We build robot laser welding cells for car bodies, run them in our customers' plants and pay for the repairs ourselves.
We need a robot-carried 3D laser welding scan head, which steers and focuses a fibre laser's beam from a distance; about 200 a year.

1. Laser: up to 8 kW at 1,030 to 1,085 nm, from a 100 µm fibre with a QBH plug; half-angle up to 0.11 rad.
2. Spot of 0.45 mm or less, adjustable during work to at least 1.3 times its smallest size.
3. Field of at least 200 × 200 mm, plus a straight 330 mm seam through its centre in one direction. Focus adjustable by ±60 mm throughout.
4. A 200 mm jump in 15 ms at most; the whole focus range in 40 ms.
5. At least 430 mm free between head and work at middle focus.
6. Robot flange ISO 9409-1-100-6-M8; acceleration up to 10 m/s² besides gravity; at most 43 kg with everything needed for mounting.
7. At most 400 mm wide, 235 mm deep and 510 mm high, fibre unplugged.
8. Supply 30 V DC, at most 240 W. The cell gives a two-channel laser stop; a broken sensor lead must stop the laser too.
9. Cooling water, 2 to 3 l/min at up to 4 bar; a leaking joint must not wet optics or electronics. Clean air at 2 bar is available.
10. IP54, among spatter and fume. An operator must change the outermost glass on the robot within 5 minutes, without tools, while the optics stay closed.
11. Our process sensor, on four M3 screws at 33 × 42 mm, needs a 22 mm clear view along the beam.
12. For teaching, the field's centre and the right height must be visible on the part.
13. Aim: €30,000 a head.

**Design reasoning**

**What the spot and the distance ask for**

The spot is the fibre's image, so its size is 0.1 mm times the objective's focal length over the collimator's. A 125 mm collimator widens 0.11 rad to 2 × 0.11 × 125 = 27.5 mm, which passes a 30 mm aperture. With a 467 mm objective the spot is 0.1 × 467 / 125 = 0.37 mm, and the focus lies 541 mm under the housing.

The alternative is to focus before the mirrors, which saves four large lenses. But then the last lens sits outside the mirror chamber, at least 61 + 40 + 53 + 541 = 695 mm from the work, and the spot grows to 0.56 mm. Getting back to 0.45 mm takes a 154 mm collimator and a 34 mm beam, with larger and slower mirrors. So an F-theta objective follows the mirrors.

**Folding the beam into 400 mm**

From fibre end to beam level the collimating optics need 340 − 53 = 287 mm. Laid in line with the first mirror, they would make the head over 500 mm wide. They therefore stand upright, 112 mm beside the objective's axis, and a dichroic mirror turns the beam left into the scanner. Process light passes straight through that mirror to a port in the right cover, which gives the sensor its view.

From left to right stand the cold plate with the four servo boards, the scanner block and the column. A 20 mm rear wall carries the column, the cold plate and the robot's adapter plate.

**Two mirrors that just hold the beam**

Mirror X swings ±7.8° and mirror Y ±11.5°. The 330 mm seam needs 165 / 467 / 2 = 0.177 rad, or 10.1°, of mirror Y. At its full swing the 30 mm beam covers 30 / sin 33.5° = 54.4 mm, so the mirrors are 56 mm wide. Mirror Y is 66 mm long because the beam wanders along it with mirror X's swing. Both are ribbed silicon carbide, 13 and 23 g.

A geared motor loses on play: one arcminute at the mirror moves the spot by 0.00029 × 2 × 467 = 0.27 mm. A magnet on the mirror's own shaft has no gearing. It gives 0.06 N m steadily and 0.24 N m at peak. Mirror Y with its rotor has about 8 × 10⁻⁶ kg m², so the steady torque gives 7,500 rad/s². A 200 mm jump turns the mirror 0.214 rad; at 25 rad/s that takes 8.6 + 3.3 = 11.9 ms, before settling.

Preloaded 698 bearings carry each shaft, and an absolute encoder reads it, so nothing is homed. A pin meets elastomer bumpers at ±12.5°.

**Focus and spot size on two equal slides**

One millimetre at the collimating lens moves the focus (467 / 125)² = 14 mm. The required 120 mm is thus 8.6 mm of travel. A 2 mm screw would have to peak near 13,000 rpm to do it in 40 ms. A voice coil on a preloaded miniature guide gives 20 N steadily. The carriage weighs 1.8 N, and 3.6 N under the robot's worst upward acceleration. The remaining 16.4 N accelerates it at about 90 m/s², and at 500 mm/s the move takes 23 ms.

A second slide of the same design carries a biconcave lens between two fixed ones. It changes the collimating focal length from 125 to 83 mm and widens the spot 1.5 times. Each slide has ±7 mm. There is no brake: without power the carriage rests on its buffer.

**Heat, and water that stays outside**

If 1% of 8 kW stays in the head, that is 80 W beside 240 W of electrical power. At 2 l/min the water warms by 320 / 140 = 2.3 K. Drilled channels with plugs would put joints beside the optics. Instead one bent 316 tube, 8 × 0.8 mm, crosses the cold plate, passes the objective on three sides in the base and returns. It has no joint inside. Both couplings seal above the top plate, over weep holes. At 4 bar its hoop stress is 0.4 × 6.4 / 1.6 = 1.6 MPa.

Black-nickelled copper takes the stray light at the fibre, under the dichroic and at the scanner's entrance.

**Glass that spatter destroys**

Two 116 × 3 mm windows close the exit. The outer one sits in a cartridge on four knurled screws; three spring balls hold it while the screws are out. The inner window stays and keeps the optics closed. It comes off downward on its own collar, with a hex key. Air purges the gap between them. A third small window, under the fibre, slides out of the rear in a drawer.

**Materials and processes for 200 heads**

Housing plates, scanner block and column are milled from 6061 aluminium. The rear wall in steel would add over 9 kg and break the 43 kg limit. Castings would need tools spread over only 200 heads a year, and machining of every seat all the same. Milling asks for corner radii that a cutter can follow and for bores open to one side. Round pieces are turned: stainless for the objective barrel and motor housings, titanium for the mirror holders. Gaskets and flat clamps are laser-cut.

The price also settles on one motor design for both mirrors, one lens stage for focus and zoom, and four like servo boards. Lenses, windows, encoders, guides, coils and connectors are bought.

**Holding on to the robot**

At 38.5 kg and 19.8 m/s² the flange carries 762 N. The centre of mass lies within 104 mm of the robot's face, which makes at most 79 N m. On the 100 mm circle the most loaded of six M8 screws takes 79 / (3 × 0.05) = 530 N, which is small beside the 16 kN or so to which a class 8.8 M8 is tightened. Eight more M8 screws, a pin and a diamond pin join the head to its plate.

**Leads, air and the laser stop**

Motor and sensor leads run outside the beam chamber and the lens column wherever they can. Only four enter the column: the two moving coils' leads hang there in a bow, and the two read heads' leads run straight out through the lid. Each servo board drives one axis and reads its encoder. The interface board holds two relays with guided contacts, one for each stop channel. Eleven sensor signals are watched between two limits, so a broken lead among them drops the relays. Two come from the sensors that correct the mirrors' drift; with only the other nine watched, a break in their leads would leave the laser on. Like the thermopiles they give 0.5 to 4.5 V, and a broken lead reads outside that.

A 1.4 mm throttle feeds two nozzles behind the mirrors and the window purge. Two cross-line diodes beside the objective tilt 11.9° inward and meet at the field's centre. At a wrong height their crosses separate by 0.42 mm per millimetre.

**Building and repairing it**

The tube is bonded into the dowelled base first. Scanner, column with rear wall, and cold plate follow as finished groups, then the top plate, whose screws wait until the leads are plugged and the front cover is in. The objective and windows go in from below. Side covers open the head for repair, and the cold plate comes out without the tube. A damaged tube, however, costs a base plate. A hoist must hold the head until all adapter screws are in.

**Check against the brief**

- Laser, 8 kW: plug and wavelength suit; heating and focus drift to be tested.
- Spot: 0.37 mm by geometry, range 1.5; lens errors to be tested.
- Field: met. At the square's corner the beam's edge lies about 51 mm from the axis at the outer window, inside its 55 mm. The full field is a 370 × 250 mm ellipse together with a 220 mm square, not a rectangle. At full swing mirror Y has only 0.8 mm to spare at each edge.
- Focus ±60 mm: the field's edge rises by an estimated 20 mm, so 80 / 14 = 5.7 mm, plus about 0.8 mm for the zoom, fits in 7 mm; to be tested.
- Jump 11.9 ms and focus 23 ms, both before settling: to be tested.
- Free distance: met, 484 mm under the knurled screws.
- Flange: met. Acceleration: the robot's screws and the slides bear it by the sums above; the rest of the load path is to be tested. Mass: met, 38.5 kg.
- Size: met, 363 × 210 × 459 mm with port cap, spigot, screws and dust cap.
- Supply: 30 V met; 240 W in hard duty to be tested. Laser stop: two channels built in, to be tested. Stop at a broken sensor lead: built in for all 2 thermopile + 2 drift + 4 temperature + 1 flow + 2 window = 11 signals, to be tested. Both relays also need all four axes ready; that a broken encoder lead ends this needs the same test.
- Water: no joint lies inside the housing. A leak at a coupling runs out onto the top plate, whose seals and slit grommet must then keep it out; to be tested.
- IP54 and the 5-minute glass change: to be tested. With a loaded spare cartridge at hand, the change needs no tools.
- Sensor: its four M3 threads lie at 33 × 42 mm. The 22 mm view is not yet sure. The dichroic's glass shifts the light down by 1.9 mm, so the 26 mm bore in its mount leaves 26 − 2 × 1.9 = 22.2 mm, and 0.1 mm of further error downward uses up what is over 22 mm. The bore must move down by 1.9 mm before release.
- Teaching marks: met, once aimed.
- Price: not costed; the bought parts, milling and assembly must be priced against the €30,000 before release. Milling without tools and the repeated motors, stages and boards serve it.

Two more weak spots remain. The upper buffer may give only 1.5 mm before the coil's base meets its magnet. Its stiffness has to be worked out for a carriage at 500 mm/s, which brings 0.18 × 0.5² / 2 = 0.023 J, plus the coil's push. Back reflections from the lenses are estimated at no less than 4 mm across on the mirrors, which needs a test at full power.

design.py (build123d, millimetres) builds the pieces and their assembly, and ends with product, the parts list, where each made piece names the folder of its shop programs. Its other words: bodies: what moves as one, the first standing still; joins: how the copies of a body hold; joints: a tree, each at 0 in the pose drawn; cables: drawn only; order: each copy with the way it comes from, and how far; show: about six seconds of the product at work; stands: false if it is held, hung or bolted down; mounted: what a wall, door or bench holds; tube: a soft hose that may be pinched shut; part_of: the larger machine; yearly: how many are made in a year; spec: the ratings, loads, sizes and flows of such a product; drives: what moves each axis; tools: tool points with their payload. Part 1 of 4:

FILE: design.py
"""Robot-carried 3D laser welding scan head with F-theta objective and zoom.

The head's datum lies where the objective's axis leaves the underside of the housing. The beam comes down from the fibre
through the focus and zoom lenses, turns left at the dichroic, forward at mirror X and down at mirror Y.
"""

import math

from build123d import *


def grid(xs, ys):
    return [(x, y) for x in xs for y in ys]


def both(size, middle=0):
    return (middle - size, middle + size)


def polar(radius, angle):
    return (radius * math.cos(math.radians(angle)), radius * math.sin(math.radians(angle)))


def circle_of(radius, count, first=0):
    return [polar(radius, first + 360 * k / count) for k in range(count)]


def shifted(spots, du, dv):
    return [(u + du, v + dv) for u, v in spots]


# ---------------------------------------------------------------- screws and fits
PITCH = {2: 0.4, 2.5: 0.45, 3: 0.5, 4: 0.7, 5: 0.8, 6: 1, 8: 1.25}
TAP_DRILL = {2: 1.6, 2.5: 2.05, 3: 2.5, 4: 3.3, 5: 4.2, 6: 5, 8: 6.8}
CLEARANCE = {2: 2.4, 2.5: 2.9, 3: 3.4, 4: 4.5, 5: 5.5, 6: 6.6, 8: 9}
COUNTERBORE = {2: 4.3, 2.5: 5, 3: 6, 4: 8, 5: 9.5, 6: 11, 8: 14.5}
SCREW_HEAD = {2: 3.8, 2.5: 4.5, 3: 5.5, 4: 7, 5: 8.5, 6: 10, 8: 13}
HEX_KEY = {2: 1.5, 2.5: 2, 3: 2.5, 4: 3, 5: 4, 6: 5, 8: 6}
COUNTERSINK = 2.24  # ISO 10642 head, times the thread
DRILL_POINT = 140
FINE_PITCH = 1  # of air and water fittings, lamps, sensors and lock rings
GLAND_PITCH = 1.5  # EN 60423 enclosure thread, of the M12 panel connectors and the breather
SLIP, BOND, LEAD_IN = 0.04, 0.06, 0.5  # play of a spigot, play of a bonded seat, chamfer
PRESS, SPRUNG = 0.02, 0.08  # a dowel's hole is this much under size, a spring pin or grooved pin this much over
CLEAR = 0.3  # between faces that must not meet, because dowels already place them
SCREW_SEALS, WASHER_T = {4: (7, 4.5), 5: (9, 5.7), 6: (10, 6.7)}, 1  # bonded seals under the heads of screws that pass the housing's wall
# Screws and lock rings are set with a low-outgassing threadlocker; only the knurled screws are left free.

# ---------------------------------------------------------------- housing
LIFT = 56.5  # the datum above the floor
WIDTH, DEPTH, HEIGHT = 330, 185, 320
LEFT = -135
RIGHT, MIDDLE, FRONT, REAR = LEFT + WIDTH, LEFT + WIDTH / 2, -DEPTH / 2, DEPTH / 2
BASE_T, TOP_EDGE = 16, 6
TOP_T, FRONT_T, REAR_T = 14, 16, 20
FRONT_IN, REAR_IN, CEILING, WALL_TOP = FRONT + FRONT_T, REAR - REAR_T, HEIGHT - TOP_T, HEIGHT - TOP_EDGE
WALL_SCREW_X = (-101, 62, 157)
FRONT_SCREWS, REAR_SCREWS = grid(WALL_SCREW_X, [FRONT + 11]), grid(WALL_SCREW_X, [REAR - 10])
TOP_SCREW_X = (-101, MIDDLE, 161)
TOP_FRONT_SCREWS, TOP_REAR_SCREWS = grid(TOP_SCREW_X, [FRONT + 7]), grid(TOP_SCREW_X, [REAR - 10])
WALL_PINS, TOP_PINS = grid((-70, 140), [REAR - 11]), grid((-30, 180), [REAR - 11])
CORD, CORD_GROOVE = 2, (2.6, 1.6)  # sealing cords over and under both walls
BASE_CORDS, TOP_CORDS = (REAR - 3.5, FRONT + 3.5), (REAR - 17, FRONT + 13)  # the upper ones lie inside the screws and dowels
SPARE_HOLES = grid(both(48), [-74])  # M4, for a fume guard
LIFTING_TAPS = grid([MIDDLE], both(52, 9))  # M8 for eye bolts, to both sides of the centre of mass; plugged in use
FRONT_LEAD_IN = 1  # the front cover rides over its cords on this chamfer
LABEL, LABEL_R, LABEL_T, LABEL_AT = (137, 68), 6, 1, (108.5, 71)
COVER_T, COVER_LAND, COVER_BEVEL = 12, 0.5, 30
GASKET_T, GASKET_GAP, GASKET_RIM = 1.5, 1, 14  # sponge gasket: free, squeezed, width
COVER_SCREWS = grid(both(REAR - 6.5), both(109)) + [(55, HEIGHT / 2 - 6.5)]  # from the cover's middle
COVER_SEAT = 2  # metal under a cover screw's head
COVER_SPACER, SPACER_HOLE = (6, 3.2), 5.5  # it sticks in the gasket and sets its squeeze
PORT_CAP, PORT_CAP_T, PORT_D = (42, 50), 4, 30
PORT_SCREWS = grid(both(16.5), both(21))
PORT_SEAL = (33, 1.5)

# ---------------------------------------------------------------- beam path
BEAM_Z, MIRROR_GAP, COLUMN_X = 53, 40, 112
APERTURE = 30
PORT_AT = (MIRROR_GAP, BEAM_Z - HEIGHT / 2)  # the monitoring port, from the cover's middle
FIBRE_END, COLLIMATOR_F, STAGE_PITCH = 340, 125, 98
STAGE_Z = (FIBRE_END - COLLIMATOR_F, FIBRE_END - COLLIMATOR_F - STAGE_PITCH)  # focus, zoom
POST_Z = (174, 88)  # the zoom's fixed lenses
SCAN_X, SCAN_Y, STROKE = 7.8, 11.5, 7
# The field is the ellipse of these swings, 250 x 370, together with the square of 220 x 220. There the whole beam clears mirrors, lenses
# and windows. The controller keeps the spot inside it, and takes back the laser's release if the encoders find it outside.
FOCUS_Z = -541
# Lenses: diameter, clear diameter, top and bottom of the rim, and the radii of the upper and lower face (convex positive, 0 flat).
# Over the zoom's stroke the four small ones have a focal length of 125 to 83, which widens the spot 1.5 times; the collimator
# then moves the focus 70 up or down within 5.8 of its middle. They are aspheres, drawn as their vertex spheres
COLLIMATOR_LENS, ZOOM_LENS = (38, 35, 1, -3, 255, 71), (38, 24, 4, -3, -31, -31)
ZOOM_ENTRY, ZOOM_EXIT = (38, 35, 1, -3, 58, 0), (38, 35, 1, -3, 0, 46)

# ---------------------------------------------------------------- adapter plate
ADAPTER, ADAPTER_T, ADAPTER_Z, ADAPTER_CORNER = (346, 170), 20, 151, 10
ADAPTER_SCREWS, ADAPTER_PINS = grid((-150, -110, 95, 140), both(65)), grid(both(140), [0])  # from its middle
ROBOT_PCD, ROBOT_SPIGOT, ROBOT_PIN = 100, (63, 5), 8  # ISO 9409-1-100-6-M8

# ---------------------------------------------------------------- objective holder and exit windows
FLANGE, FLANGE_T, FLANGE_R, FLANGE_BLEND = (210, 108), 7, 80, 30
FLANGE_SCREWS = grid(both(98), both(43))
HOLDER_D, HOLDER_END = 134, -26
COLLAR_D, COLLAR_TOP, COLLAR_END, RING_END = 144, -24, -44, -50
CLEAR_D, RING_MOUTH = 110, 116
WINDOW_D, WINDOW_T, OUTER_WINDOW_Z = 116, 3, -42
WINDOW_SEAT, SEAL_BORE, SEAL_T, SEAL_GAP = 118, 112, 1.2, 0.85  # rings of FKM sponge in the shade of the metal lips, 100 N: free and squeezed
WINDOW_RIM = (WINDOW_D, 1.2)  # O-ring that centres each window
INNER_SEAT_Z = HOLDER_END - WINDOW_T - 2 * SEAL_GAP
KEEPER_D, KEEPER_TOP = 126, -37.15
KNOBS, KEEPER_SCREWS = circle_of(67, 4, 67.5), circle_of(61, 3, 30)
COLLAR_SCREWS, COLLAR_SINK = circle_of(63.5, 4, 35), 10.5  # from below, behind the cartridge
PURGE_ANGLE, PURGE_R, PURGE_Z, PURGE_BEND = -38, 108, -34.5, 25
PURGE_AT = polar(PURGE_R, PURGE_ANGLE)
PURGE_HOSE, PURGE_SOCKET, PURGE_SPOT = (10, 7), (13, 7), (24, 2)  # outside and bore; across and deep; across and deep
VENT_ANGLE, PLUNGER_ANGLES, PLUNGER_Z = 115, (115, 235, 355), -40.5
DETENT, PLUNGER_BALL, PLUNGER_STROKE, PLUNGER_GAP = (1.1, 0.35), 1.5, 0.4, 0.2  # three balls in a groove hold the 2 N cartridge with 7 N while the knurled screws are out
SENSOR_FLAT, SENSOR_BOX, SENSOR_Z = 69, (42, 18, 18), -34  # window sensor
SENSOR_SCREWS, SENSOR_LEAD_Y, SENSOR_LAMP_X = grid(both(17.5), [2]), 82.5, 5
THERMISTOR, THERMISTOR_X = (2.4, 22), -6.7  # it reaches through the collar to the gap between the windows
SENSOR_BOARD, SENSOR_HOLES, SENSOR_LEDGE, SENSOR_WALL = (27, 13), grid(both(10.5), [0]), 10, 1.2

# ---------------------------------------------------------------- F-theta objective
BARREL_D, BARREL_NECK, BARREL_TOP, BARREL_END = 120, 104, 26, -23
BARREL_MOUTH, BARREL_THREAD, BARREL_SEAL, BARREL_SEAL_Z = 80, 110, (100, 2), 8
# Focal length 467. Over the whole field no face's back reflection is less than 4 mm across where it meets a mirror.
LENSES = ((86, 80, 24, 15, -240, -465), (96, 90, 12, 4, -160, 200), (96, 92, -1, -4.5, -440, 210), (109, 104, -13, -16, 530, 149))
SPACERS = ((96, 81, 81), (96, 92, 92), (109, 92, 104))  # outside, bore at the top and at the foot
RING_NOSE, RING_SLOT = 1.5, (2, 1)  # of all lock rings

# ---------------------------------------------------------------- teaching blocks, right one
TEACH_H, TEACH_ARC, TEACH_RAIL, TEACH_RELIEF = 34, 76, 107, 7.5
TEACH_OUT, TEACH_FRONT, TEACH_STEP, TEACH_REAR, TEACH_TIP, TEACH_CORNER = 136, -60.5, -39, 80, 25, 11
TEACH_CHEEK = ((87, TEACH_STEP), (73, -20))  # the slant beside the collar
TEACH_SCREWS = grid([114], (-53, 69))
ACCESSORY_TAPS = grid((112, 127), (-33, 41, 56)) + grid([127], (-47, 4))  # M5, for a cross jet
ACCESSORY_PINS = grid([133], (-47, 4, 56))
TEACH_ACCESS = (96, -21)
PLATE_AT, POINTER_PLATE, POINTER_PLATE_T, POINTER_SCREWS = (100, 4), (44, 56), 4, [(-17, -23), (17, 23)]
POINTER_AT, POINTER_HOOD, POINTER_HOOD_H, HOOD_SEAM, HOOD_MOUTH = (103, PLATE_AT[1]), 32, 17, 33.5, 5.2
HOOD_FLANGE, HOOD_BORE, HOOD_FLOOR, POINTER_GLASS_T = (36, 1.5), 26, 1.5, 1
# Each diode looks through its hood's mouth at the field's centre. Three screws tilt its mount on an O-ring, by 1.5 degrees each way
POINTER_TURN = math.degrees(math.atan2(POINTER_AT[1], POINTER_AT[0]))
POINTER_TILT = math.degrees(math.atan2(math.hypot(*POINTER_AT), -TEACH_H - POINTER_HOOD_H - FOCUS_Z))
DIODE, MOUNT_D, MOUNT_T, MOUNT_Z = (9, 21), 25, 6, -22.5
MOUNT_AT = polar((MOUNT_Z - FOCUS_Z) * math.tan(math.radians(POINTER_TILT)), POINTER_TURN)
AIM_R, AIM_RING, AIM_GAP = 9.5, (11, 2), 1.5
POINTER_LEAD_AT, LEAD_WAY = (114, -30), (17, 10)

# ---------------------------------------------------------------- galvanometer, from its flange outward
GALVO_PILOT, GALVO_NOSE, GALVO_FLANGE, GALVO_FLANGE_T, GALVO_D, GALVO_LENGTH = 57, -10, 73, 5, 40, 50  # the mirror passes the pilot's bore
GALVO_SQUARE, PILOT_END, GALVO_SCREW_R, GALVO_SEAL, GALVO_SEAL_Z = 64, -7.5, 33, (54, 1.5), -4
STATOR, MAGNET, MAGNET_Z = (30, 15, 38), (14, 10, 34), 2  # outside, bore, length
BEARING, BEARING_Z, BEARING_LIP = (19, 8, 6), (-7, 45), 15  # 698: pressed on the shaft, bonded in the housing
JOURNAL, NOSE_D, NOSE_END = BEARING[1] + 0.006, BEARING[1] - SLIP / 2, BEARING_Z[0] - 1  # the journals are k5
SHAFT_NOSE, SHAFT_TAIL, SHAFT_END = -18, 6, 66
SHIELD_SPIGOT, SHIELD_T, SPRING_ROOM = 6, 5, 1
CAP_D, CAP_BORE, CAP_H, CAP_ROOF = 42, 29, 17, 3
CAP_Z = GALVO_LENGTH + SHIELD_T
CAP_SCREWS, READER_SCREWS = circle_of(17.5, 4), circle_of(11.5, 2, 45)
READER, READER_PILOT, DISC_D, DISC_HUB, DISC_Z = (28, 12, 6), 2, 18, 10, 62
ROTOR_FLAT, SHAFT_SHOULDER = 4.2, BEARING_Z[1] + BEARING[2] + 1  # the flat clocks the magnet and its end stops it; the shoulder stops the disc
LEAD_ANGLE, LEAD_SLOT, LUG_Z, MOTOR_LEAD_Z, ENCODER_LEAD_Z = 135, 5, 30, 33, 58  # each lead leaves by a lug in an open slot, which clocks the stator
CLAMP_D, CLAMP_Z, CLAMP_SLOT = 16, (-27, -11), (4, 6)  # mirror holder
MIRROR_BOND = 0.15  # a side: between titanium and silicon carbide, 40 K shear it with 9 MPa
STOP_PIN_Z, STOP_ANGLE, BUMPER_R, BUMPER_D = -14, 12.5, 13, 4
BUMPERS = [polar(BUMPER_R, 90 + side * (STOP_ANGLE + math.degrees(math.asin((BUMPER_D + 2) / 2 / BUMPER_R)))) for side in (-1, 1)]
MIRROR_WIDTH, MIRROR_LENGTHS, MIRROR_REACH = 56, (36, 66), (50, 61)  # the whole aperture over the field; from the flange to the beam
MIRROR_CLIPS, MIRROR_SKIN, MIRROR_RIB_PITCH = ((18, 12), (13, 16)), 1.5, 11

# ---------------------------------------------------------------- scanner block
BLOCK_X, BLOCK_Y, BLOCK_TOP = MIRROR_REACH[1], (-68, REAR_IN - 0.5), BEAM_Z + MIRROR_REACH[0]
CHAMBER_X, CHAMBER_Y, CHAMBER_TOP, CHAMBER_R = (-38, 38), (-27, 66), 80, 12
BLOCK_SCREWS, BLOCK_PINS = grid(both(53), both(48)), [(-56, 30), (50, -62)]
STOP_FLANGE, STOP_FLANGE_T, STOP_SPIGOT, STOP_LENGTH = 54, 6.5, 37, 20  # entrance aperture
STOP_SCREWS = circle_of(23, 4, 45)
STOP_CONE, STOP_LAND, STOP_RELIEF = 2, 1, 32
ROOF_PORTS = {"nozzle": (0, -12), "thermopile": (20, -12), "reference": (-20, -12)}  # M8 x 1, behind mirror Y
SIDE_PORTS = {"nozzle": (55, BEAM_Z), "thermopile": (44, 68), "reference": (50, 41)}  # behind mirror X
PORT_THREAD, NOZZLE_LENGTH, NOZZLE_BARB = 8, 32, (4.8, 9)
BLOCK_PROBE = (34, -28)
MANIFOLD_AT, MANIFOLD, MANIFOLD_SCREWS = (8, -46), (56, 24, 16), grid(both(20), [-10])
MANIFOLD_TOPS = (-20, -8)  # inlet, and outlet to mirror Y

# ---------------------------------------------------------------- collimator column, from the beam
COLUMN_SIDES, COLUMN_FRONT, COLUMN_BACK = (-44, 82), -49.5, REAR_IN - MIRROR_GAP
COLUMN_PAD = (120, 76, 1)  # it joins the column to the cooled base
COLUMN_ENDS = (BASE_T + 0.8 * COLUMN_PAD[2], CEILING - GASKET_GAP)
WELL_X, WELL_Z, WELL_FLOOR, WELL_R = (-32, 72), (22, 285), 25.5, 10.5
COLUMN_WALLS = (-38, 77)
COLUMN_SCREWS, COLUMN_PINS = grid(COLUMN_WALLS, (110, 250)), grid(COLUMN_WALLS, [180])
LID_T, LID_SCREWS = 3, grid(COLUMN_WALLS, (26, 115, 205, 296))
LID_GASKET_T, LID_GAP, COLUMN_GASKET, PORT_WINDOW, COLUMN_PROBE = 1, 0.85, 60, (34, 2), (-30, 291)
COLUMN_INLET, COLUMN_OUTLET, STOP_PRESS = 24, 36, 0.05
FIBRE_STOP_Z, FIBRE_STOP_H, FIBRE_STOP_NOSE, FIBRE_STOP_BORES = 286.5, 7, 3, (12, 16)  # it passes 0.13 rad, which clears the lens cells over their stroke
DUMP_X, DUMP_D, DUMP_FLANGE, DUMP_TIP = 2, 34, (40, 2), 39.5  # the dichroic's glass shifts what it lets through
DRAWER_W, DRAWER_H, DRAWER_PLAY, DRAWER_FACE, DRAWER_FACE_T = 36, 12, 0.4, (72, 24), 6
DRAWER_Z, DRAWER_SLOT, DRAWER_SCREWS = CEILING - DRAWER_H / 2, (48, 13), [(-29, 0), (29, 3)]  # it screws on one way up only
DRAWER_RAMP = (1, 30)  # height and angle
DRAWER_WINDOW, DRAWER_THREAD, DRAWER_TAPPED, DRAWER_BORE, DRAWER_LIP, DRAWER_ROOT = (26, 3), 27, 6.3, 21, 1.5, 4.3
DICHROIC, DICHROIC_ROOM, DICHROIC_PROUD, PAD = (60, 38, 6), 0.25, 0.5, (4, 0.5)
DICHROIC_PADS = [(-26, -15), (-26, 15), (27.5, 0)]
PRISM_FACE, PRISM_BACK, PRISM_FOOT, PRISM_BORE = 68, 44, -30, 26
PRISM_SCREWS, PRISM_PINS = [(24, -23), (38, 17)], [(-6, -25), (16.5, -19)]
CLIP, CLIP_T, CLIP_Y, CLIP_FINGER, CLIP_SCREWS = (54, 5), 0.5, 22.5, (5, 9), grid(both(5), [0])

# ---------------------------------------------------------------- lens stage, from its lens
STAGE_X, STAGE_ENDS, STAGE_T, STAGE_SHELF, STAGE_REACH = (27, 71), (-34, 63), 10, 7, -45
STAGE_FACE = WELL_FLOOR - STAGE_T
STAGE_SCREWS, STAGE_PINS = [(67, 38), (66, -27)], grid([56], (-27, 44))
RAIL_X, RAIL, RAIL_BED, RAIL_SCREWS = 43, (12, 8, 62), 1, both(25)  # MGN12
SLIDER, SLIDER_SCREWS, SLIDER_TAPPED = (27, 13, 34.7), grid(both(10), both(7.5)), 3.5
FOOT_Y = STAGE_FACE + RAIL_BED - SLIDER[1]
FOOT_T, FOOT_H, ARM_T, EYE_D = 7, 36, 8, 48
FOOT_LEFT, FOOT_PINS = 25, grid([RAIL_X - (SLIDER[0] + 3) / 2], both(12))  # two pins lie on the guide block's datum side
COIL_AT, COIL, COIL_BASE, COIL_SCREWS = (RAIL_X, -26), (32, 25, 32), 5, grid(both(8), [0])
FIELD, FIELD_SCREWS, FIELD_SEAT = (38, 38), grid(both(9.5), [0]), 4  # FIELD_SEAT: metal under the screws' heads
BUFFER_D, BUFFER_PIN, OVERTRAVEL = 7, 4, 0.5
BUFFERS = grid([32.5], both(FOOT_H / 2 + STROKE + OVERTRAVEL + BUFFER_D / 2))
SCALE, READ_HEAD, READ_HEAD_X, READ_HEAD_SCREWS = (1.5, 6, 30), (11, 19, 24), 64.5, both(8)
CELL_D, CELL_COLLAR, CELL_Z, CELL_THREAD, CELL_TAPPED, CELL_BORE = 42, 45, (-5, 10), 39, 8, 35
POST_FOOT, POST_SCREWS, POST_PINS = (34, 4, 14), grid(both(6), [-9.5]), grid(both(13), [-9.5])
LID_LEADS = {"coil": (-20, -22), "scale": (63, 0)}

# ---------------------------------------------------------------- cooling
TUBE_D, TUBE_WALL, TUBE_BEND, BED_PLAY = 8, 0.8, 16, 0.4  # it drops 0.08 bar at 2.5 l/min
LOOP_R, LOOP_KNEE, LOOP_TIP = 60, 25, 150
RISER_X, RISER_JOG_Y, RISER_JOG_Z, TUBE_END = -100, 24, 258, 335
TUBE_SINK, TUBE_END_PLAY = 0.5, 1  # the tube lies under the scanner block's seat, and ends short of the couplings' floors
LOOP_Z = BASE_T - TUBE_SINK - TUBE_D / 2
WATER_PORTS, WATER_THREAD = [(RISER_X, RISER_JOG_Y), (RISER_X, LOOP_R)], 14
COUPLING_H, WEEP = 36, (2, 9.5)  # both wet joints lie above the top plate, each over a weep hole
COLD_X, COLD_FRONT, COLD_BOTTOM, BOSS_H, BOSS_D = (CLEAR - TUBE_D / 2, 14), -76, 116, 4, 6  # from the tube's axis
COLD_SCREWS, COLD_TOP_SCREW, COLD_PROBE = grid([8], (135, 200, 280)), (8, -66), (-70.5, 211)
TUBE_CLAMP, TUBE_CLAMP_T, TUBE_CLAMPS = (25, 10), 3, grid(both(LOOP_R), (160, 230)) + [(RISER_JOG_Y, 290)]
TUBE_CLAMP_SCREWS = grid(both(8.5), [0])
FLOW_SENSOR, FLOW_SENSOR_Z = (26, 22, 34), 70

# ---------------------------------------------------------------- top plate
LAMPS, LAMP_D, LAMP_FOOT, LAMP_THREAD = grid(both(24, MIDDLE), [-70]), 30, 3, 10
FIBRE_FLANGE, FIBRE_FLANGE_T, FIBRE_SPIGOT, FIBRE_BORE, FIBRE_SEAL, FIBRE_SEAL_Z = 64, 10, 32, 20, (29, 1.5), -6
FIBRE_SCREWS, SOCKET_SCREWS = circle_of(26.5, 4, 45), circle_of(16, 4)
SOCKET_D, SOCKET_SINK, SOCKET_H, SOCKET_NECK, SOCKET_TOP, QBH_PLUG = 40, 2, 40, 21, 390, 15.5
DUST_CAP = (22, 12)
POWER_AT, POWER_BORE, POWER_SCREWS = (-42, 18), 20, grid(both(9.9), both(9.9))  # M23 flange socket
SIGNAL_SOCKETS, FITTING_THREAD = [(0, 25), (24, 25)], 16  # M12 data and interlock sockets
AIR_AT, CONTACT_AT, RELIEF_TAPS = (MANIFOLD_AT[0] + MANIFOLD_TOPS[0], -5), (50, MIRROR_GAP), grid((160, 180), [MIRROR_GAP])
AIR_HOSE, AIR_MAIN, HOSE_BEND, PUSH_IN = (6, 4), (8, 6), 15, 8
# At 2 bar the inlet's throttle passes 40 l/min, which the two nozzles and the purge share at 0.03 bar. The nozzles' air leaves
# through the aperture and the gap beside it, which is the sealed column's only opening, and then the breather; the purge air through the collar's vent.
AIR_THROTTLE, BREATHER_AT = 1.4, (COLUMN_X, -40)
GRIP, THIN_LEAD, THICK_LEAD = 0.4, 2, 3.5  # GRIP: by which a rubber plug is larger than its hole
LEAD_HOLE, BASE_HOLE, BOX_HOLE, BASE_LEAD_Y = 16, 12, 6, 80  # the first two pass their leads' plugs, and slit grommets close them

# ---------------------------------------------------------------- boards
BOARD_T = 1.6
SERVO, SERVO_HOLES = (93, 58), grid(both(42.5), both(25))
SERVO_AT = {"mirror x": (28, 163), "mirror y": (-36, 163), "focus": (-36, 258), "zoom": (28, 258)}
SERVO_SOCKETS = {"link": ("power", 6, 36, 0), "motor": ("power", 4, -10, 21), "encoder": ("signal", 6, -10, -23)}
BRIDGE_AT, HEAT_PAD = (-26, 2), (16, 22, 1)
INTERFACE, INTERFACE_Z, INTERFACE_HOLES, INTERFACE_RECESS = (120, 110), 246, grid(both(55), both(50)), 5
INTERFACE_SOCKETS = {  # only leads with the same pin-out share a kind of plug
    "supply": ("power", 2, -42, 30), "zoom": ("power", 6, -42, 48), "focus": ("power", 6, -24, 48),
    "mirror x": ("power", 6, -42, -47), "mirror y": ("power", 6, -24, -47),
    "data": ("signal", 6, 0, 38), "interlock": ("signal", 8, 24, 38), "fibre": ("wide", 3, 50, 38),
    "power lamp": ("wide", 2, 12, 50), "interlock lamp": ("wide", 2, 38, 50),
    "reference x": ("signal", 4, -48, -35), "thermopile x": ("signal", 4, -32, -35), "reference y": ("signal", 4, -16, -35),
    "window": ("signal", 4, 0, -35), "thermopile y": ("signal", 4, 16, -35), "coolant": ("signal", 2, 32, -35),
    "right pointer": ("signal", 3, 52, -35), "flow": ("signal", 4, -8, -47), "left pointer": ("signal", 3, 8, -47),
    "block": ("signal", 2, 34, -47), "aperture": ("signal", 2, 45, -47), "column": ("signal", 2, 52, -4)}
PLUG_HEIGHT = {"power": 17, "signal": 9, "wide": 10}  # Micro-Fit 3.0, PH 2.0 and XH 2.5, mated
PLUG_BODY = {"power": (1.5, 3.7, 7.4), "signal": (2, 1.9, 4.5), "wide": (2.5, 2.4, 5.8)}  # length for each pole and for both ends, width
LEAD_GROOVE = (8, 13)  # behind the scanner block, for the window sensor's lead

STANDING, HANGING = (Align.CENTER, Align.CENTER, Align.MIN), (Align.CENTER, Align.CENTER, Align.MAX)


# ================================================================ features
def facing(way, points):
    return [Plane(p, z_dir=way).location for p in points]


def on_top(z, spots):
    return [Pos(x, y, z) for x, y in spots]


def under(z, spots):
    return facing((0, 0, -1), [(x, y, z) for x, y in spots])


def on_front(y, spots):
    return facing((0, -1, 0), [(x, y, z) for x, z in spots])


def on_rear(y, spots):
    return facing((0, 1, 0), [(x, y, z) for x, z in spots])


def on_left(x, spots):
    return facing((-1, 0, 0), [(x, y, z) for y, z in spots])


def on_right(x, spots):
    return facing((1, 0, 0), [(x, y, z) for y, z in spots])


def on_rim(radius, angle, z):
    return facing((*polar(1, angle), 0), [(*polar(radius, angle), z)])


def sunk(places, depth):
    return [p * Pos(0, 0, -depth) for p in places]


def hole(places, d, depth, lead_in=0):
    """A through hole, or one with a flat floor."""
    with Locations(*places):
        Cylinder(d / 2, depth, align=HANGING, mode=Mode.SUBTRACT)
        if lead_in:
            Cone(d / 2, d / 2 + lead_in, lead_in, align=HANGING, mode=Mode.SUBTRACT)


def blind(places, d, depth):
    """A hole that ends in the drill's point."""
    hole(places, d, depth)
    with Locations(*sunk(places, depth)):
        Cone(0, d / 2, d / 2 / math.tan(math.radians(DRILL_POINT / 2)), align=HANGING, mode=Mode.SUBTRACT)


def tapped(places, m, reach):
    """A blind thread for a screw that goes in by reach."""
    hole(places, m, reach + 2 * PITCH[m])
    blind(places, TAP_DRILL[m], reach + 4 * PITCH[m])


def pilot(d):
    return round(d) - 0.15


def reamed(places, d, depth):
    hole(places, d, depth)
    blind(places, pilot(d), depth + 1)


def counterbored(places, m, sink, through):
    hole(places, CLEARANCE[m], through)
    hole(places, COUNTERBORE[m], sink)


def countersunk(places, m, through):
    hole(places, CLEARANCE[m], through, (COUNTERSINK * m - CLEARANCE[m]) / 2)


def half_section(*corners):
    """The sketch of a turned piece: corners of diameter, height and, if it is broken, chamfer."""
    points, plain = [], [Vector(c[0] / 2, c[1]) for c in corners]
    for k, (corner, p) in enumerate(zip(corners, plain)):
        neighbours = plain[k - 1], plain[(k + 1) % len(plain)]
        points += [p + (q - p).normalized() * corner[2] for q in neighbours] if len(corner) > 2 else [p]
    with BuildSketch(Plane.XZ) as section:
        Polygon(*points, align=None)
    return section.sketch


def seal_groove(bore, seal, z, shaft):
    """Corners, upward, of the groove in a spigot for an O-ring that is squeezed by a fifth."""
    floor, half = bore - 1.6 * seal[1], 0.7 * seal[1]
    return (shaft, z - half), (floor, z - half), (floor, z + half), (shaft, z + half)


def slab(xs, ys, zs, mode=Mode.ADD):
    with Locations((min(xs), min(ys), min(zs))):
        Box(abs(xs[1] - xs[0]), abs(ys[1] - ys[0]), abs(zs[1] - zs[0]), align=Align.MIN, mode=mode)


def rounded(plane, size, radius, at=(0, 0)):
    with BuildSketch(plane) as outline:
        with Locations(at):
            RectangleRounded(*size, radius)
    return outline.sketch


def span(ends):
    return ends[1] - ends[0]


def middle(ends):
    return (ends[0] + ends[1]) / 2


def loop_path(before=(), after=()):
    """In the base plate: past the objective, under the column and back."""
    slant = LOOP_R - TUBE_BEND
    out, back = ([(x, side * y, LOOP_Z) for x, y in ((RISER_X, LOOP_R), (LOOP_KNEE, LOOP_R), (LOOP_KNEE + slant, TUBE_BEND), (LOOP_TIP, TUBE_BEND))] for side in (-1, 1))
    with BuildLine() as loop:
        FilletPolyline(*before, *out, radius=TUBE_BEND)
        ThreePointArc(out[-1], (LOOP_TIP + TUBE_BEND, 0, LOOP_Z), back[-1])
        FilletPolyline(*back[::-1], *after, radius=TUBE_BEND)
    return loop.wire()


def tube_path():
    """Down from the inlet, across the cold plate, through the base and up to the outlet."""
    return loop_path([(RISER_X, RISER_JOG_Y, TUBE_END), (RISER_X, RISER_JOG_Y, RISER_JOG_Z), (RISER_X, -LOOP_R, RISER_JOG_Z)], [(RISER_X, LOOP_R, TUBE_END)])


def tube_bed(path, out):
    """The round-bottomed groove along a flat path, open toward out. Thermal epoxy or paste fills its play."""
    with BuildPart() as bed:
        with BuildSketch(Plane(path @ 0, x_dir=out, z_dir=path % 0)):
            SlotCenterToCenter(BED_PLAY, TUBE_D, rotation=90)
            Rectangle(TUBE_D, TUBE_D + BED_PLAY, align=(Align.MIN, Align.CENTER))
        sweep(path=path)
    return bed.part


# ================================================================ housing
POINTER_LEADS = grid(both(POINTER_LEAD_AT[0]), [POINTER_LEAD_AT[1]])


def make_base_plate():
    """The cooled exit plate, and the datum of the whole head."""
    bed = tube_bed(loop_path(), (0, 0, 1))
    with BuildPart() as plate:
        slab((LEFT, RIGHT), (FRONT, REAR), (0, BASE_T))
        hole(under(0, [(0, 0)]), BARREL_NECK, BASE_T, 1)
        add(bed, mode=Mode.SUBTRACT)
        with BuildSketch(Plane.YZ.offset(RISER_X)):  # the bed's rounded ends
            with Locations(*grid(both(LOOP_R), [LOOP_Z])):
                SlotCenterToCenter(BED_PLAY, TUBE_D)
            split(bisect_by=Plane.XZ.offset(-LOOP_Z), keep=Keep.TOP)
        revolve(axis=Axis((RISER_X, 0, LOOP_Z), (0, 1, 0)), mode=Mode.SUBTRACT)
        with BuildSketch(Plane.XY.offset(LOOP_Z)):
            with Locations(*grid([RISER_X], both(LOOP_R))):
                SlotCenterToCenter(BED_PLAY, TUBE_D, rotation=90)
        extrude(amount=TUBE_D, mode=Mode.SUBTRACT)
        for y in BASE_CORDS:
            slab((LEFT, RIGHT), both(CORD_GROOVE[0] / 2, y), (BASE_T - CORD_GROOVE[1], BASE_T), Mode.SUBTRACT)
        hole(under(0, POINTER_LEADS + [(0, BASE_LEAD_Y)]), BASE_HOLE, BASE_T)
        counterbored(under(0, FRONT_SCREWS), 4, 5 + WASHER_T, BASE_T)
        counterbored(under(0, REAR_SCREWS + BLOCK_SCREWS), 6, 7 + WASHER_T, BASE_T)
        tapped(under(0, FLANGE_SCREWS + SPARE_HOLES), 4, 9)
        tapped(under(0, [(side * x, y) for side in (-1, 1) for x, y in TEACH_SCREWS]), 5, 8)
        reamed(on_top(BASE_T, WALL_PINS + BLOCK_PINS), 5 - PRESS, 8)
        hole(under(0, [PURGE_AT]), FITTING_THREAD, BASE_T)
        hole(under(0, [PURGE_AT]), *PURGE_SPOT)
    return plate.part


def side_taps(chosen, dy=0, dz=0):
    """The side covers' screws in the ends of a wall or plate."""
    spots = [(y + dy, z + HEIGHT / 2 + dz) for y, z in chosen]
    tapped(on_left(LEFT, spots) + on_right(RIGHT, spots), 3, 7)


def make_rear_wall():
    """The main frame: it carries the column, the cold plate and the robot's load"""
    with BuildPart() as wall:
        slab((LEFT, RIGHT), (0, REAR_T), (BASE_T, WALL_TOP))
        with BuildSketch(Plane.XZ) as recess:  # under the interface board, with a boss left at each corner
            with Locations((0, INTERFACE_Z)):
                Rectangle(*INTERFACE)
                with Locations(*[(1.06 * x, 1.06 * z) for x, z in INTERFACE_HOLES]):
                    RectangleRounded(16, 16, 4, mode=Mode.SUBTRACT)
            fillet([v for v in recess.vertices() if abs(v.X) == INTERFACE[0] / 2 or abs(v.Y - INTERFACE_Z) == INTERFACE[1] / 2], 4.5)
        extrude(amount=-INTERFACE_RECESS, mode=Mode.SUBTRACT)
        with BuildSketch(Plane.XZ):
            SlotCenterPoint((0, (INTERFACE_Z - INTERFACE[1] / 2) / 2), (0, 0), LEAD_GROOVE[0])
        extrude(amount=-LEAD_GROOVE[1], mode=Mode.SUBTRACT)
        extrude(rounded(Plane.XZ, DRAWER_SLOT, 4.5, (COLUMN_X, DRAWER_Z)), amount=-REAR_T, mode=Mode.SUBTRACT)
        tapped(on_front(0, shifted(INTERFACE_HOLES, 0, INTERFACE_Z)), 3, 6.5)
        reamed(on_front(0, shifted(COLUMN_PINS, COLUMN_X, 0)), 5 - PRESS, 8)
        counterbored(on_rear(REAR_T, shifted(COLUMN_SCREWS, COLUMN_X, 0) + shifted(COLD_SCREWS, RISER_X, 0)), 5, 5.5 + WASHER_T, REAR_T)
        tapped(on_rear(REAR_T, shifted(ADAPTER_SCREWS, MIDDLE, ADAPTER_Z)), 8, 12)
        reamed(on_rear(REAR_T, shifted(ADAPTER_PINS, MIDDLE, ADAPTER_Z)), 8 - PRESS, 12)
        tapped(on_rear(REAR_T, shifted(DRAWER_SCREWS, COLUMN_X, DRAWER_Z)), 4, 6)
        tapped(under(BASE_T, shifted(REAR_SCREWS, 0, -REAR_IN)), 6, 11)
        reamed(under(BASE_T, shifted(WALL_PINS, 0, -REAR_IN)), 5, 9)
        tapped(on_top(WALL_TOP, shifted(TOP_REAR_SCREWS, 0, -REAR_IN)), 4, 10)
        reamed(on_top(WALL_TOP, shifted(TOP_PINS, 0, -REAR_IN)), 5 - PRESS, 11)
        side_taps(COVER_SCREWS[2:4], dy=-REAR_IN)
    return wall.part


def make_front_cover():
    with BuildPart() as cover:
        slab((LEFT, RIGHT), (0, FRONT_T), (BASE_T, WALL_TOP))
        chamfer(cover.edges().group_by(Axis.Y)[-1], FRONT_LEAD_IN)
        extrude(rounded(Plane.XZ, (LABEL[0] + 1, LABEL[1] + 1), LABEL_R + 0.5, LABEL_AT), amount=-LABEL_T, mode=Mode.SUBTRACT)
        tapped(under(BASE_T, shifted(FRONT_SCREWS, 0, -FRONT)), 4, 9)
        tapped(on_top(WALL_TOP, shifted(TOP_FRONT_SCREWS, 0, -FRONT)), 4, 10)
        side_taps(COVER_SCREWS[:2], dy=-FRONT)
    return cover.part


def make_label_plate():
    with BuildPart() as plate:
        extrude(rounded(Plane.XY, LABEL, LABEL_R), amount=LABEL_T)
    return plate.part


def make_top_plate():
    """Rebated over both walls, with every connection of the head"""
    lip, beam = TOP_T - TOP_EDGE, (COLUMN_X, MIRROR_GAP)
    with BuildPart() as plate:
        slab((LEFT, RIGHT), (FRONT, REAR), (lip, TOP_T))
        slab((LEFT, RIGHT), (FRONT_IN + CLEAR, REAR_IN - CLEAR), (0, lip))
        for y in TOP_CORDS:
            slab((LEFT, RIGHT), both(CORD_GROOVE[0] / 2, y), (lip, lip + CORD_GROOVE[1]), Mode.SUBTRACT)
        countersunk(on_top(TOP_T, TOP_FRONT_SCREWS + TOP_REAR_SCREWS), 4, TOP_EDGE)
        counterbored(on_top(TOP_T, shifted([COLD_TOP_SCREW], RISER_X, 0)), 4, 5 + WASHER_T, TOP_T)
        hole(on_top(TOP_T, TOP_PINS), 5, TOP_EDGE)
        hole(on_top(TOP_T, [beam]), FIBRE_SPIGOT, TOP_T, 1)
        tapped(on_top(TOP_T, shifted(FIBRE_SCREWS, *beam)), 4, 7)
        hole(on_top(TOP_T, LAMPS), LAMP_THREAD, TOP_T)
        hole(on_top(TOP_T, WATER_PORTS), WATER_THREAD, TOP_T)
        hole(on_top(TOP_T, SIGNAL_SOCKETS + [AIR_AT, BREATHER_AT]), FITTING_THREAD, TOP_T)
        hole(on_top(TOP_T, [POWER_AT]), POWER_BORE, TOP_T)
        tapped(on_top(TOP_T, shifted(POWER_SCREWS, *POWER_AT)), 2.5, 5)
        hole(on_top(TOP_T, [CONTACT_AT]), LEAD_HOLE, TOP_T)
        hole(on_top(TOP_T, LIFTING_TAPS), 8, TOP_T)
        tapped(on_top(TOP_T, RELIEF_TAPS), 6, 8)  # for the fibre's strain relief
        side_taps(COVER_SCREWS[4:], dz=-CEILING)
    return plate.part


def side_cover(hand):
    """Lying flat, its outside up. hand is 1 for the right cover, which has the monitoring port, and -1 for the left."""
    with BuildPart() as cover:
        Box(DEPTH, HEIGHT, COVER_LAND, align=STANDING)
        extrude(cover.faces().sort_by(Axis.Z)[-1], amount=COVER_T - COVER_LAND, taper=90 - COVER_BEVEL)
        counterbored(on_top(COVER_T, [(hand * u, v) for u, v in COVER_SCREWS]), 3, COVER_T - COVER_SEAT, COVER_T)
        if hand > 0:
            hole(on_top(COVER_T, [PORT_AT]), PORT_D, COVER_T)
            tapped(on_top(COVER_T, shifted(PORT_SCREWS, *PORT_AT)), 3, 6)
    return cover.part


def make_right_cover():
    return side_cover(1)


def make_left_cover():
    return side_cover(-1)


def make_side_gasket():
    """Closed-cell sponge, bonded to each side cover"""
    with BuildPart() as gasket:
        with BuildSketch():
            RectangleRounded(DEPTH - 1, HEIGHT - 1, 1)
            RectangleRounded(DEPTH - 2 * GASKET_RIM, HEIGHT - 2 * GASKET_RIM, 6, mode=Mode.SUBTRACT)
            with Locations(*COVER_SCREWS):
                Circle(SPACER_HOLE / 2, mode=Mode.SUBTRACT)
        extrude(amount=GASKET_T)
    return gasket.part


def make_port_cap():
    with BuildPart() as cap:
        extrude(rounded(Plane.XY, PORT_CAP, 2), amount=PORT_CAP_T)
        chamfer(cap.edges().group_by(Axis.Z)[-1], LEAD_IN)
        with BuildSketch():
            Circle((sum(PORT_SEAL) + 1.4 * PORT_SEAL[1]) / 2)
            Circle((sum(PORT_SEAL) - 1.4 * PORT_SEAL[1]) / 2, mode=Mode.SUBTRACT)
        extrude(amount=0.8 * PORT_SEAL[1], mode=Mode.SUBTRACT)
        hole(on_top(PORT_CAP_T, PORT_SCREWS), CLEARANCE[3], PORT_CAP_T)
    return cap.part


def make_adapter_plate():
    """Its robot face is ISO 9409-1-100-6-M8"""
    with BuildPart() as plate:
        with BuildSketch(Plane.XZ) as outline:
            Rectangle(*ADAPTER)
            chamfer(outline.vertices(), ADAPTER_CORNER)
        extrude(amount=-ADAPTER_T)
        with BuildSketch(Plane.XZ.offset(-ADAPTER_T)):
            Circle((ROBOT_SPIGOT[0] - SLIP) / 2)
        extrude(amount=-ROBOT_SPIGOT[1])
        chamfer(plate.edges().group_by(Axis.Y)[-1], 1)
        counterbored(on_front(0, circle_of(ROBOT_PCD / 2, 6)), 8, 9, ADAPTER_T)
        hole(on_rear(ADAPTER_T, [polar(ROBOT_PCD / 2, 90)]), ROBOT_PIN, ADAPTER_T)
        counterbored(on_rear(ADAPTER_T, ADAPTER_SCREWS), 8, 12, ADAPTER_T)
        hole(on_front(0, ADAPTER_PINS), 8, ADAPTER_T, 1)
    return plate.part


# ================================================================ objective and exit
def make_objective_holder():
    with BuildPart() as holder:
        with BuildSketch() as flange:
            Rectangle(*FLANGE)
            Circle(FLANGE_R)
            fillet([v for v in flange.vertices() if abs(abs(v.Y) - FLANGE[1] / 2) < 0.01 and abs(v.X) < FLANGE_R], FLANGE_BLEND)
            fillet([v for v in flange.vertices() if abs(v.X) == FLANGE[0] / 2], 3)
            with Locations((0, BASE_LEAD_Y)):  # way for the window sensor's lead
                Circle(BASE_HOLE / 2 + 2, mode=Mode.SUBTRACT)
        extrude(amount=-FLANGE_T)
        chamfer(holder.edges().group_by(Axis.Z)[0], 1)
        Cylinder((HOLDER_D - 0.2) / 2, -HOLDER_END, align=HANGING)
        chamfer(holder.edges().group_by(Axis.Z)[0], LEAD_IN)
        hole(on_top(0, [(0, 0)]), BARREL_D, SEAL_GAP - BARREL_END, LEAD_IN)  # a sponge ring on its floor holds the objective up against the base
        hole(on_top(0, [(0, 0)]), CLEAR_D, -HOLDER_END)
        tapped(under(HOLDER_END, COLLAR_SCREWS), 3, 8.5)
        countersunk(under(-FLANGE_T, FLANGE_SCREWS), 4, FLANGE_T)
    return holder.part


def make_purge_collar():
    """It holds the inner window, comes off downward with it, and leads the purge air between the two windows."""
    with BuildPart() as collar:
        revolve(half_section((COLLAR_D, COLLAR_END, 0.3), (COLLAR_D, COLLAR_TOP, LEAD_IN), (HOLDER_D, COLLAR_TOP, LEAD_IN), (HOLDER_D, HOLDER_END),
                             (WINDOW_SEAT, HOLDER_END, LEAD_IN), (WINDOW_SEAT, INNER_SEAT_Z), (CLEAR_D, INNER_SEAT_Z), (CLEAR_D, KEEPER_TOP + 0.15),
                             (KEEPER_D, KEEPER_TOP + 0.15), (KEEPER_D, COLLAR_END, LEAD_IN)), Axis.Z)
        slab(both(COLLAR_D / 2), (SENSOR_FLAT, COLLAR_D), (COLLAR_END, COLLAR_TOP), Mode.SUBTRACT)
        wall = (COLLAR_D - CLEAR_D) / 2 + 1
        counterbored(under(COLLAR_END, COLLAR_SCREWS), 3, COLLAR_SINK, COLLAR_TOP - COLLAR_END)
        tapped(under(COLLAR_END, KNOBS), 4, 6)
        hole(on_rim(COLLAR_D / 2, PURGE_ANGLE, PURGE_Z), *PURGE_SOCKET)
        hole(on_rim(COLLAR_D / 2, PURGE_ANGLE, PURGE_Z), 3.5, wall)
        hole(on_rim(COLLAR_D / 2, VENT_ANGLE, SENSOR_Z), 2.2, wall)
        for angle in PLUNGER_ANGLES:
            hole(on_rim(COLLAR_D / 2, angle, PLUNGER_Z), 3, (COLLAR_D - KEEPER_D) / 2 + 1)
        hole(on_rear(SENSOR_FLAT, [(0, SENSOR_Z)]), 4.8, wall)
        hole(on_rear(SENSOR_FLAT, grid((SENSOR_LAMP_X, THERMISTOR_X), [SENSOR_Z])), 3, wall)  # for the inspection lamp and the thermistor
        tapped(on_rear(SENSOR_FLAT, shifted(SENSOR_SCREWS, 0, SENSOR_Z)), 2.5, 5)
    return collar.part


def make_window_ring():
    """The quick-change cartridge of the outer window."""
    seat = OUTER_WINDOW_Z - SEAL_GAP
    with BuildPart() as ring:
        revolve(half_section((COLLAR_D, RING_END, LEAD_IN), (COLLAR_D, COLLAR_END, 0.3), (WINDOW_SEAT - 0.1, COLLAR_END), (WINDOW_SEAT - 0.1, seat, 0.3),
                             (CLEAR_D, seat), (CLEAR_D, COLLAR_END), (RING_MOUTH, RING_END)), Axis.Z)
        hole(under(RING_END, KNOBS), CLEARANCE[4], COLLAR_END - RING_END)
        counterbored(under(RING_END, KEEPER_SCREWS), 2, 2.2, COLLAR_END - RING_END)
    return ring.part


def make_window_keeper():
    lip, rim = OUTER_WINDOW_Z + WINDOW_T + SEAL_GAP, KEEPER_D - 0.2
    (low, high), floor = both(DETENT[0] / 2, PLUNGER_Z), rim - 2 * DETENT[1]
    with BuildPart() as keeper:
        revolve(half_section((rim, COLLAR_END), (rim, low), (floor, low), (floor, high), (rim, high), (rim, KEEPER_TOP, LEAD_IN), (CLEAR_D, KEEPER_TOP), (CLEAR_D, lip),
                             (WINDOW_SEAT, lip), (WINDOW_SEAT, COLLAR_END, 0.3)), Axis.Z)
        hole(under(COLLAR_END, KEEPER_SCREWS), 2, KEEPER_TOP - COLLAR_END)
    return keeper.part


def make_window_seal():
    return make_sleeve(WINDOW_SEAT - 0.4, SEAL_BORE, SEAL_T)


def make_objective_barrel():
    """Four lenses go in from below, the smallest first"""
    (d1, _, top, foot, *_), _, (d2, _, _, rim, *_), last = LENSES
    neck, body, thread_end = BARREL_NECK - 0.1, BARREL_D - 0.2, last[3] - RING_NOSE  # the neck centres it; the holder only carries it
    with BuildPart() as barrel:
        revolve(half_section((body, BARREL_END, LEAD_IN), (body, 0, LEAD_IN), (neck, 0), *seal_groove(BARREL_NECK, BARREL_SEAL, BARREL_SEAL_Z, neck),
                             (neck, BARREL_TOP, 1), (BARREL_MOUTH, BARREL_TOP, LEAD_IN), (BARREL_MOUTH, top), (d1, top), (d1, foot + 0.5, 0.3), (d2, foot + 0.5),
                             (d2, rim + 0.5, 0.3), (last[0], rim + 0.5), (last[0], thread_end), (BARREL_THREAD, thread_end), (BARREL_THREAD, BARREL_END)), Axis.Z)
    return barrel.part


def lens_spacer(k):
    """Between lens k and the next"""
    (d, upper, lower), height = SPACERS[k], LENSES[k][3] - LENSES[k + 1][2]
    with BuildPart() as spacer:
        revolve(half_section((d - 0.1, 0, 0.3), (d - 0.1, height, 0.3), (upper, height), (lower, 0)), Axis.Z)
    return spacer.part


def make_upper_spacer():
    return lens_spacer(0)


def make_middle_spacer():
    return lens_spacer(1)


def make_lower_spacer():
    return lens_spacer(2)

def lock_ring(thread, bore, height):
    """Its nose, at z = 0, bears on the glass."""
    nose = thread - FINE_PITCH - 0.5
    with BuildPart() as ring:
        revolve(half_section((nose, 0), (nose, RING_NOSE), (thread, RING_NOSE + (thread - nose) / 2), (thread, height), (bore, height), (bore, 0)), Axis.Z)
        slab(both(thread), both(RING_SLOT[0] / 2), (height - RING_SLOT[1], height), Mode.SUBTRACT)
    return ring.part


OBJECTIVE_RING = (BARREL_THREAD, LENSES[3][1], LENSES[3][3] - BARREL_END)
CELL_RING = (CELL_THREAD, CELL_BORE, CELL_Z[1] - ZOOM_LENS[2])
DRAWER_RING = (DRAWER_THREAD, DRAWER_BORE, 6.5)


def make_objective_ring():
    return lock_ring(*OBJECTIVE_RING)


def make_cell_ring():
    return lock_ring(*CELL_RING)


def make_drawer_ring():
    return lock_ring(*DRAWER_RING)


def make_sensor_box():
    """Open toward the collar, at y = 0"""
    width, depth, height = SENSOR_BOX
    with BuildPart() as box:
        extrude(rounded(Plane.XZ, (width, height), 2), amount=-depth)
        extrude(rounded(Plane.XZ, (SENSOR_BOARD[0] + 1, SENSOR_BOARD[1] + 1), 2.5), amount=-SENSOR_LEDGE, mode=Mode.SUBTRACT)
        extrude(rounded(Plane.XZ, (15, SENSOR_BOARD[1] + 1), 2.5), amount=SENSOR_WALL - depth, mode=Mode.SUBTRACT)
        tapped(on_front(SENSOR_LEDGE, SENSOR_HOLES), 2, 4.4)
        counterbored(on_rear(depth, SENSOR_SCREWS), 2.5, 3, depth)
        hole(on_top(height / 2, [(0, SENSOR_LEAD_Y - SENSOR_FLAT)]), BOX_HOLE, 3)
    return box.part


AIM_LEDGE = MOUNT_Z + MOUNT_T / 2 + AIM_GAP


def teaching_block(side):
    """side is 1 for the right block and -1 for the left."""
    front, rear, corner = TEACH_FRONT, TEACH_REAR, TEACH_CORNER
    with BuildPart() as block:
        with BuildSketch() as outline:
            Polygon((TEACH_RAIL, front), (TEACH_OUT - corner, front), (TEACH_OUT, front + corner), (TEACH_OUT, rear - corner), (TEACH_OUT - corner, rear),
                    (TEACH_TIP, rear), (TEACH_TIP, TEACH_CHEEK[1][1]), *TEACH_CHEEK[::-1], (TEACH_RAIL, TEACH_STEP), align=None)
            Circle(TEACH_ARC, mode=Mode.SUBTRACT)
            rail = outline.vertices().filter_by_position(Axis.X, TEACH_RAIL, TEACH_RAIL).sort_by(Axis.Y)
            fillet(rail[1], 6.5)
            fillet(rail[0], 3)
        extrude(amount=-TEACH_H)
        slab((0, TEACH_RAIL), (front, rear), (-TEACH_RELIEF, 0), Mode.SUBTRACT)
        below = Plane.XY.offset(-TEACH_H)
        extrude(rounded(below, (POINTER_PLATE[0] + 0.4, POINTER_PLATE[1] + 0.4), 4.2, PLATE_AT), amount=POINTER_PLATE_T, mode=Mode.SUBTRACT)
        hole(under(POINTER_PLATE_T - TEACH_H, [POINTER_AT]), HOOD_FLANGE[0] + 2 * CLEAR, HOOD_FLANGE[1] + CLEAR)
        hole(under(-TEACH_H + POINTER_PLATE_T, [MOUNT_AT]), MOUNT_D + 1, TEACH_H - POINTER_PLATE_T + AIM_LEDGE)
        hole(under(AIM_LEDGE, [MOUNT_AT]), DIODE[0], -AIM_LEDGE)
        tapped(under(AIM_LEDGE, shifted(circle_of(AIM_R, 3, POINTER_TURN), *MOUNT_AT)), 2.5, 4.5)
        with BuildSketch():  # way for the diode's lead
            with BuildLine():
                Line(MOUNT_AT, POINTER_LEAD_AT)
                offset(amount=LEAD_WAY[0] / 2)
            make_face()
        extrude(amount=-LEAD_WAY[1], mode=Mode.SUBTRACT)
        counterbored(under(-TEACH_H, TEACH_SCREWS), 5, 12, TEACH_H)
        tapped(under(-TEACH_H, ACCESSORY_TAPS), 5, 8)
        reamed(under(-TEACH_H, ACCESSORY_PINS), 3, 6)
        tapped(under(POINTER_PLATE_T - TEACH_H, shifted([(side * x, y) for x, y in POINTER_SCREWS], *PLATE_AT)), 3, 6)
        blind(on_front(TEACH_STEP, [TEACH_ACCESS]), 10, 14)
    return block.part


def make_right_teaching_block():
    return teaching_block(1)


def make_left_teaching_block():
    twin = teaching_block(-1)
    with BuildPart() as block:
        mirror(twin, about=Plane.YZ)
    return block.part


HOOD_AT = (POINTER_AT[0] - PLATE_AT[0], 0)  # in its plate
DIODE_AXIS = Rot(0, POINTER_TILT, 0)  # in its mount


def make_hood_plate():
    with BuildPart() as plate:
        extrude(rounded(Plane.XY, POINTER_PLATE, 4), amount=POINTER_PLATE_T)
        hole(under(0, [HOOD_AT]), HOOD_SEAM, POINTER_PLATE_T)
        countersunk(under(0, POINTER_SCREWS), 3, POINTER_PLATE_T)
    return plate.part


def make_pointer_hood():
    """It covers the aiming screws, and holds the glass that keeps spatter off the diode."""
    top, floor, spigot = POINTER_PLATE_T + HOOD_FLANGE[1], HOOD_FLOOR - POINTER_HOOD_H, HOOD_SEAM - BOND
    with BuildPart() as hood:
        revolve(half_section((HOOD_MOUTH, -POINTER_HOOD_H), (POINTER_HOOD, -POINTER_HOOD_H, LEAD_IN), (POINTER_HOOD, POINTER_PLATE_T / 2), (spigot, POINTER_PLATE_T / 2, 0.3),
                             (spigot, POINTER_PLATE_T), (HOOD_FLANGE[0], POINTER_PLATE_T), (HOOD_FLANGE[0], top, 0.3), (HOOD_BORE, top, LEAD_IN), (HOOD_BORE, floor), (HOOD_MOUTH, floor)), Axis.Z)
    return hood.part


def make_pointer_mount():
    """The diode is turned in it until its cross lies square, and locked by a set screw"""
    with BuildPart() as mount:
        revolve(half_section((0, -MOUNT_T / 2), (MOUNT_D, -MOUNT_T / 2, 0.3), (MOUNT_D, MOUNT_T / 2, 0.3), (0, MOUNT_T / 2)), Axis.Z)
        hole([DIODE_AXIS * Pos(0, 0, MOUNT_T)], DIODE[0], 2 * MOUNT_T)
        hole(on_top(MOUNT_T / 2, circle_of(AIM_R, 3)), CLEARANCE[2.5], MOUNT_T)
        hole(on_rim(MOUNT_D / 2, 90, 0), 3, MOUNT_D / 2)
    return mount.part


# ================================================================ galvanometers
def lead_slot(radii, zs, width=LEAD_SLOT, mode=Mode.SUBTRACT):
    """The slot for a lead, or the lug that fills it."""
    with Locations(Rot(0, 0, LEAD_ANGLE)):
        slab(radii, both(width / 2), zs, mode)


def make_galvo_housing():
    pilot, seat = GALVO_PILOT - SLIP, BEARING[0] + SLIP / 2
    with BuildPart() as housing:
        revolve(half_section((GALVO_D, GALVO_NOSE, LEAD_IN), (GALVO_D, PILOT_END), (pilot, PILOT_END, LEAD_IN), *seal_groove(GALVO_PILOT, GALVO_SEAL, GALVO_SEAL_Z, pilot), (pilot, 0), (GALVO_FLANGE, 0, LEAD_IN),
                             (GALVO_FLANGE, GALVO_FLANGE_T, LEAD_IN), (GALVO_D, GALVO_FLANGE_T), (GALVO_D, GALVO_LENGTH, 0.3), (STATOR[0], GALVO_LENGTH, 0.3),
                             (STATOR[0], 0), (seat, 0, LEAD_IN), (seat, BEARING_Z[0]), (BEARING_LIP, BEARING_Z[0]), (BEARING_LIP, GALVO_NOSE)), Axis.Z)
        Box(GALVO_SQUARE, GALVO_SQUARE, 3 * GALVO_LENGTH, rotation=(0, 0, 45), mode=Mode.INTERSECT)
        hole(on_top(GALVO_FLANGE_T, circle_of(GALVO_SCREW_R, 4)), CLEARANCE[3], GALVO_FLANGE_T)
        tapped(on_top(GALVO_LENGTH, CAP_SCREWS), 2.5, 6)
        blind(under(GALVO_NOSE, BUMPERS), 2, 5.5)
        lead_slot((0, GALVO_D), (LUG_Z, GALVO_LENGTH))
    return housing.part


def make_galvo_shaft():
    journal, core = JOURNAL, MAGNET[1] - BOND
    front, rear = BEARING_Z[0] + BEARING[2], BEARING_Z[1]
    with BuildPart() as shaft:
        revolve(half_section((0, SHAFT_NOSE), (NOSE_D, SHAFT_NOSE, LEAD_IN), (NOSE_D, NOSE_END), (journal, NOSE_END), (journal, front), (core, front, 0.3), (core, rear, 0.3), (journal, rear),
                             (journal, SHAFT_SHOULDER, 0.3), (SHAFT_TAIL - BOND, SHAFT_SHOULDER), (SHAFT_TAIL - BOND, SHAFT_END, LEAD_IN), (0, SHAFT_END)), Axis.Z)
        hole(on_rim(NOSE_D / 2, 90, STOP_PIN_Z), 2, NOSE_D)
        slab(both(core), (ROTOR_FLAT, core), (MAGNET_Z, rear), Mode.SUBTRACT)
    return shaft.part


def make_end_shield():
    """The rear bearing is bonded in it once the wave spring has set the preload. Its bore centres the encoder's reader."""
    spigot, floor = STATOR[0] - SLIP, BEARING_Z[1] + BEARING[2] + SPRING_ROOM - GALVO_LENGTH
    with BuildPart() as shield:
        revolve(half_section((spigot, -SHIELD_SPIGOT, LEAD_IN), (spigot, 0), (CAP_D, 0, 0.3), (CAP_D, SHIELD_T, 0.3), (BEARING_LIP, SHIELD_T), (BEARING_LIP, floor),
                             (BEARING[0] + SLIP / 2, floor), (BEARING[0] + SLIP / 2, -SHIELD_SPIGOT, LEAD_IN)), Axis.Z)
        hole(on_top(SHIELD_T, CAP_SCREWS), CLEARANCE[2.5], SHIELD_T)
        tapped(on_top(SHIELD_T, READER_SCREWS), 2, 4)
    return shield.part
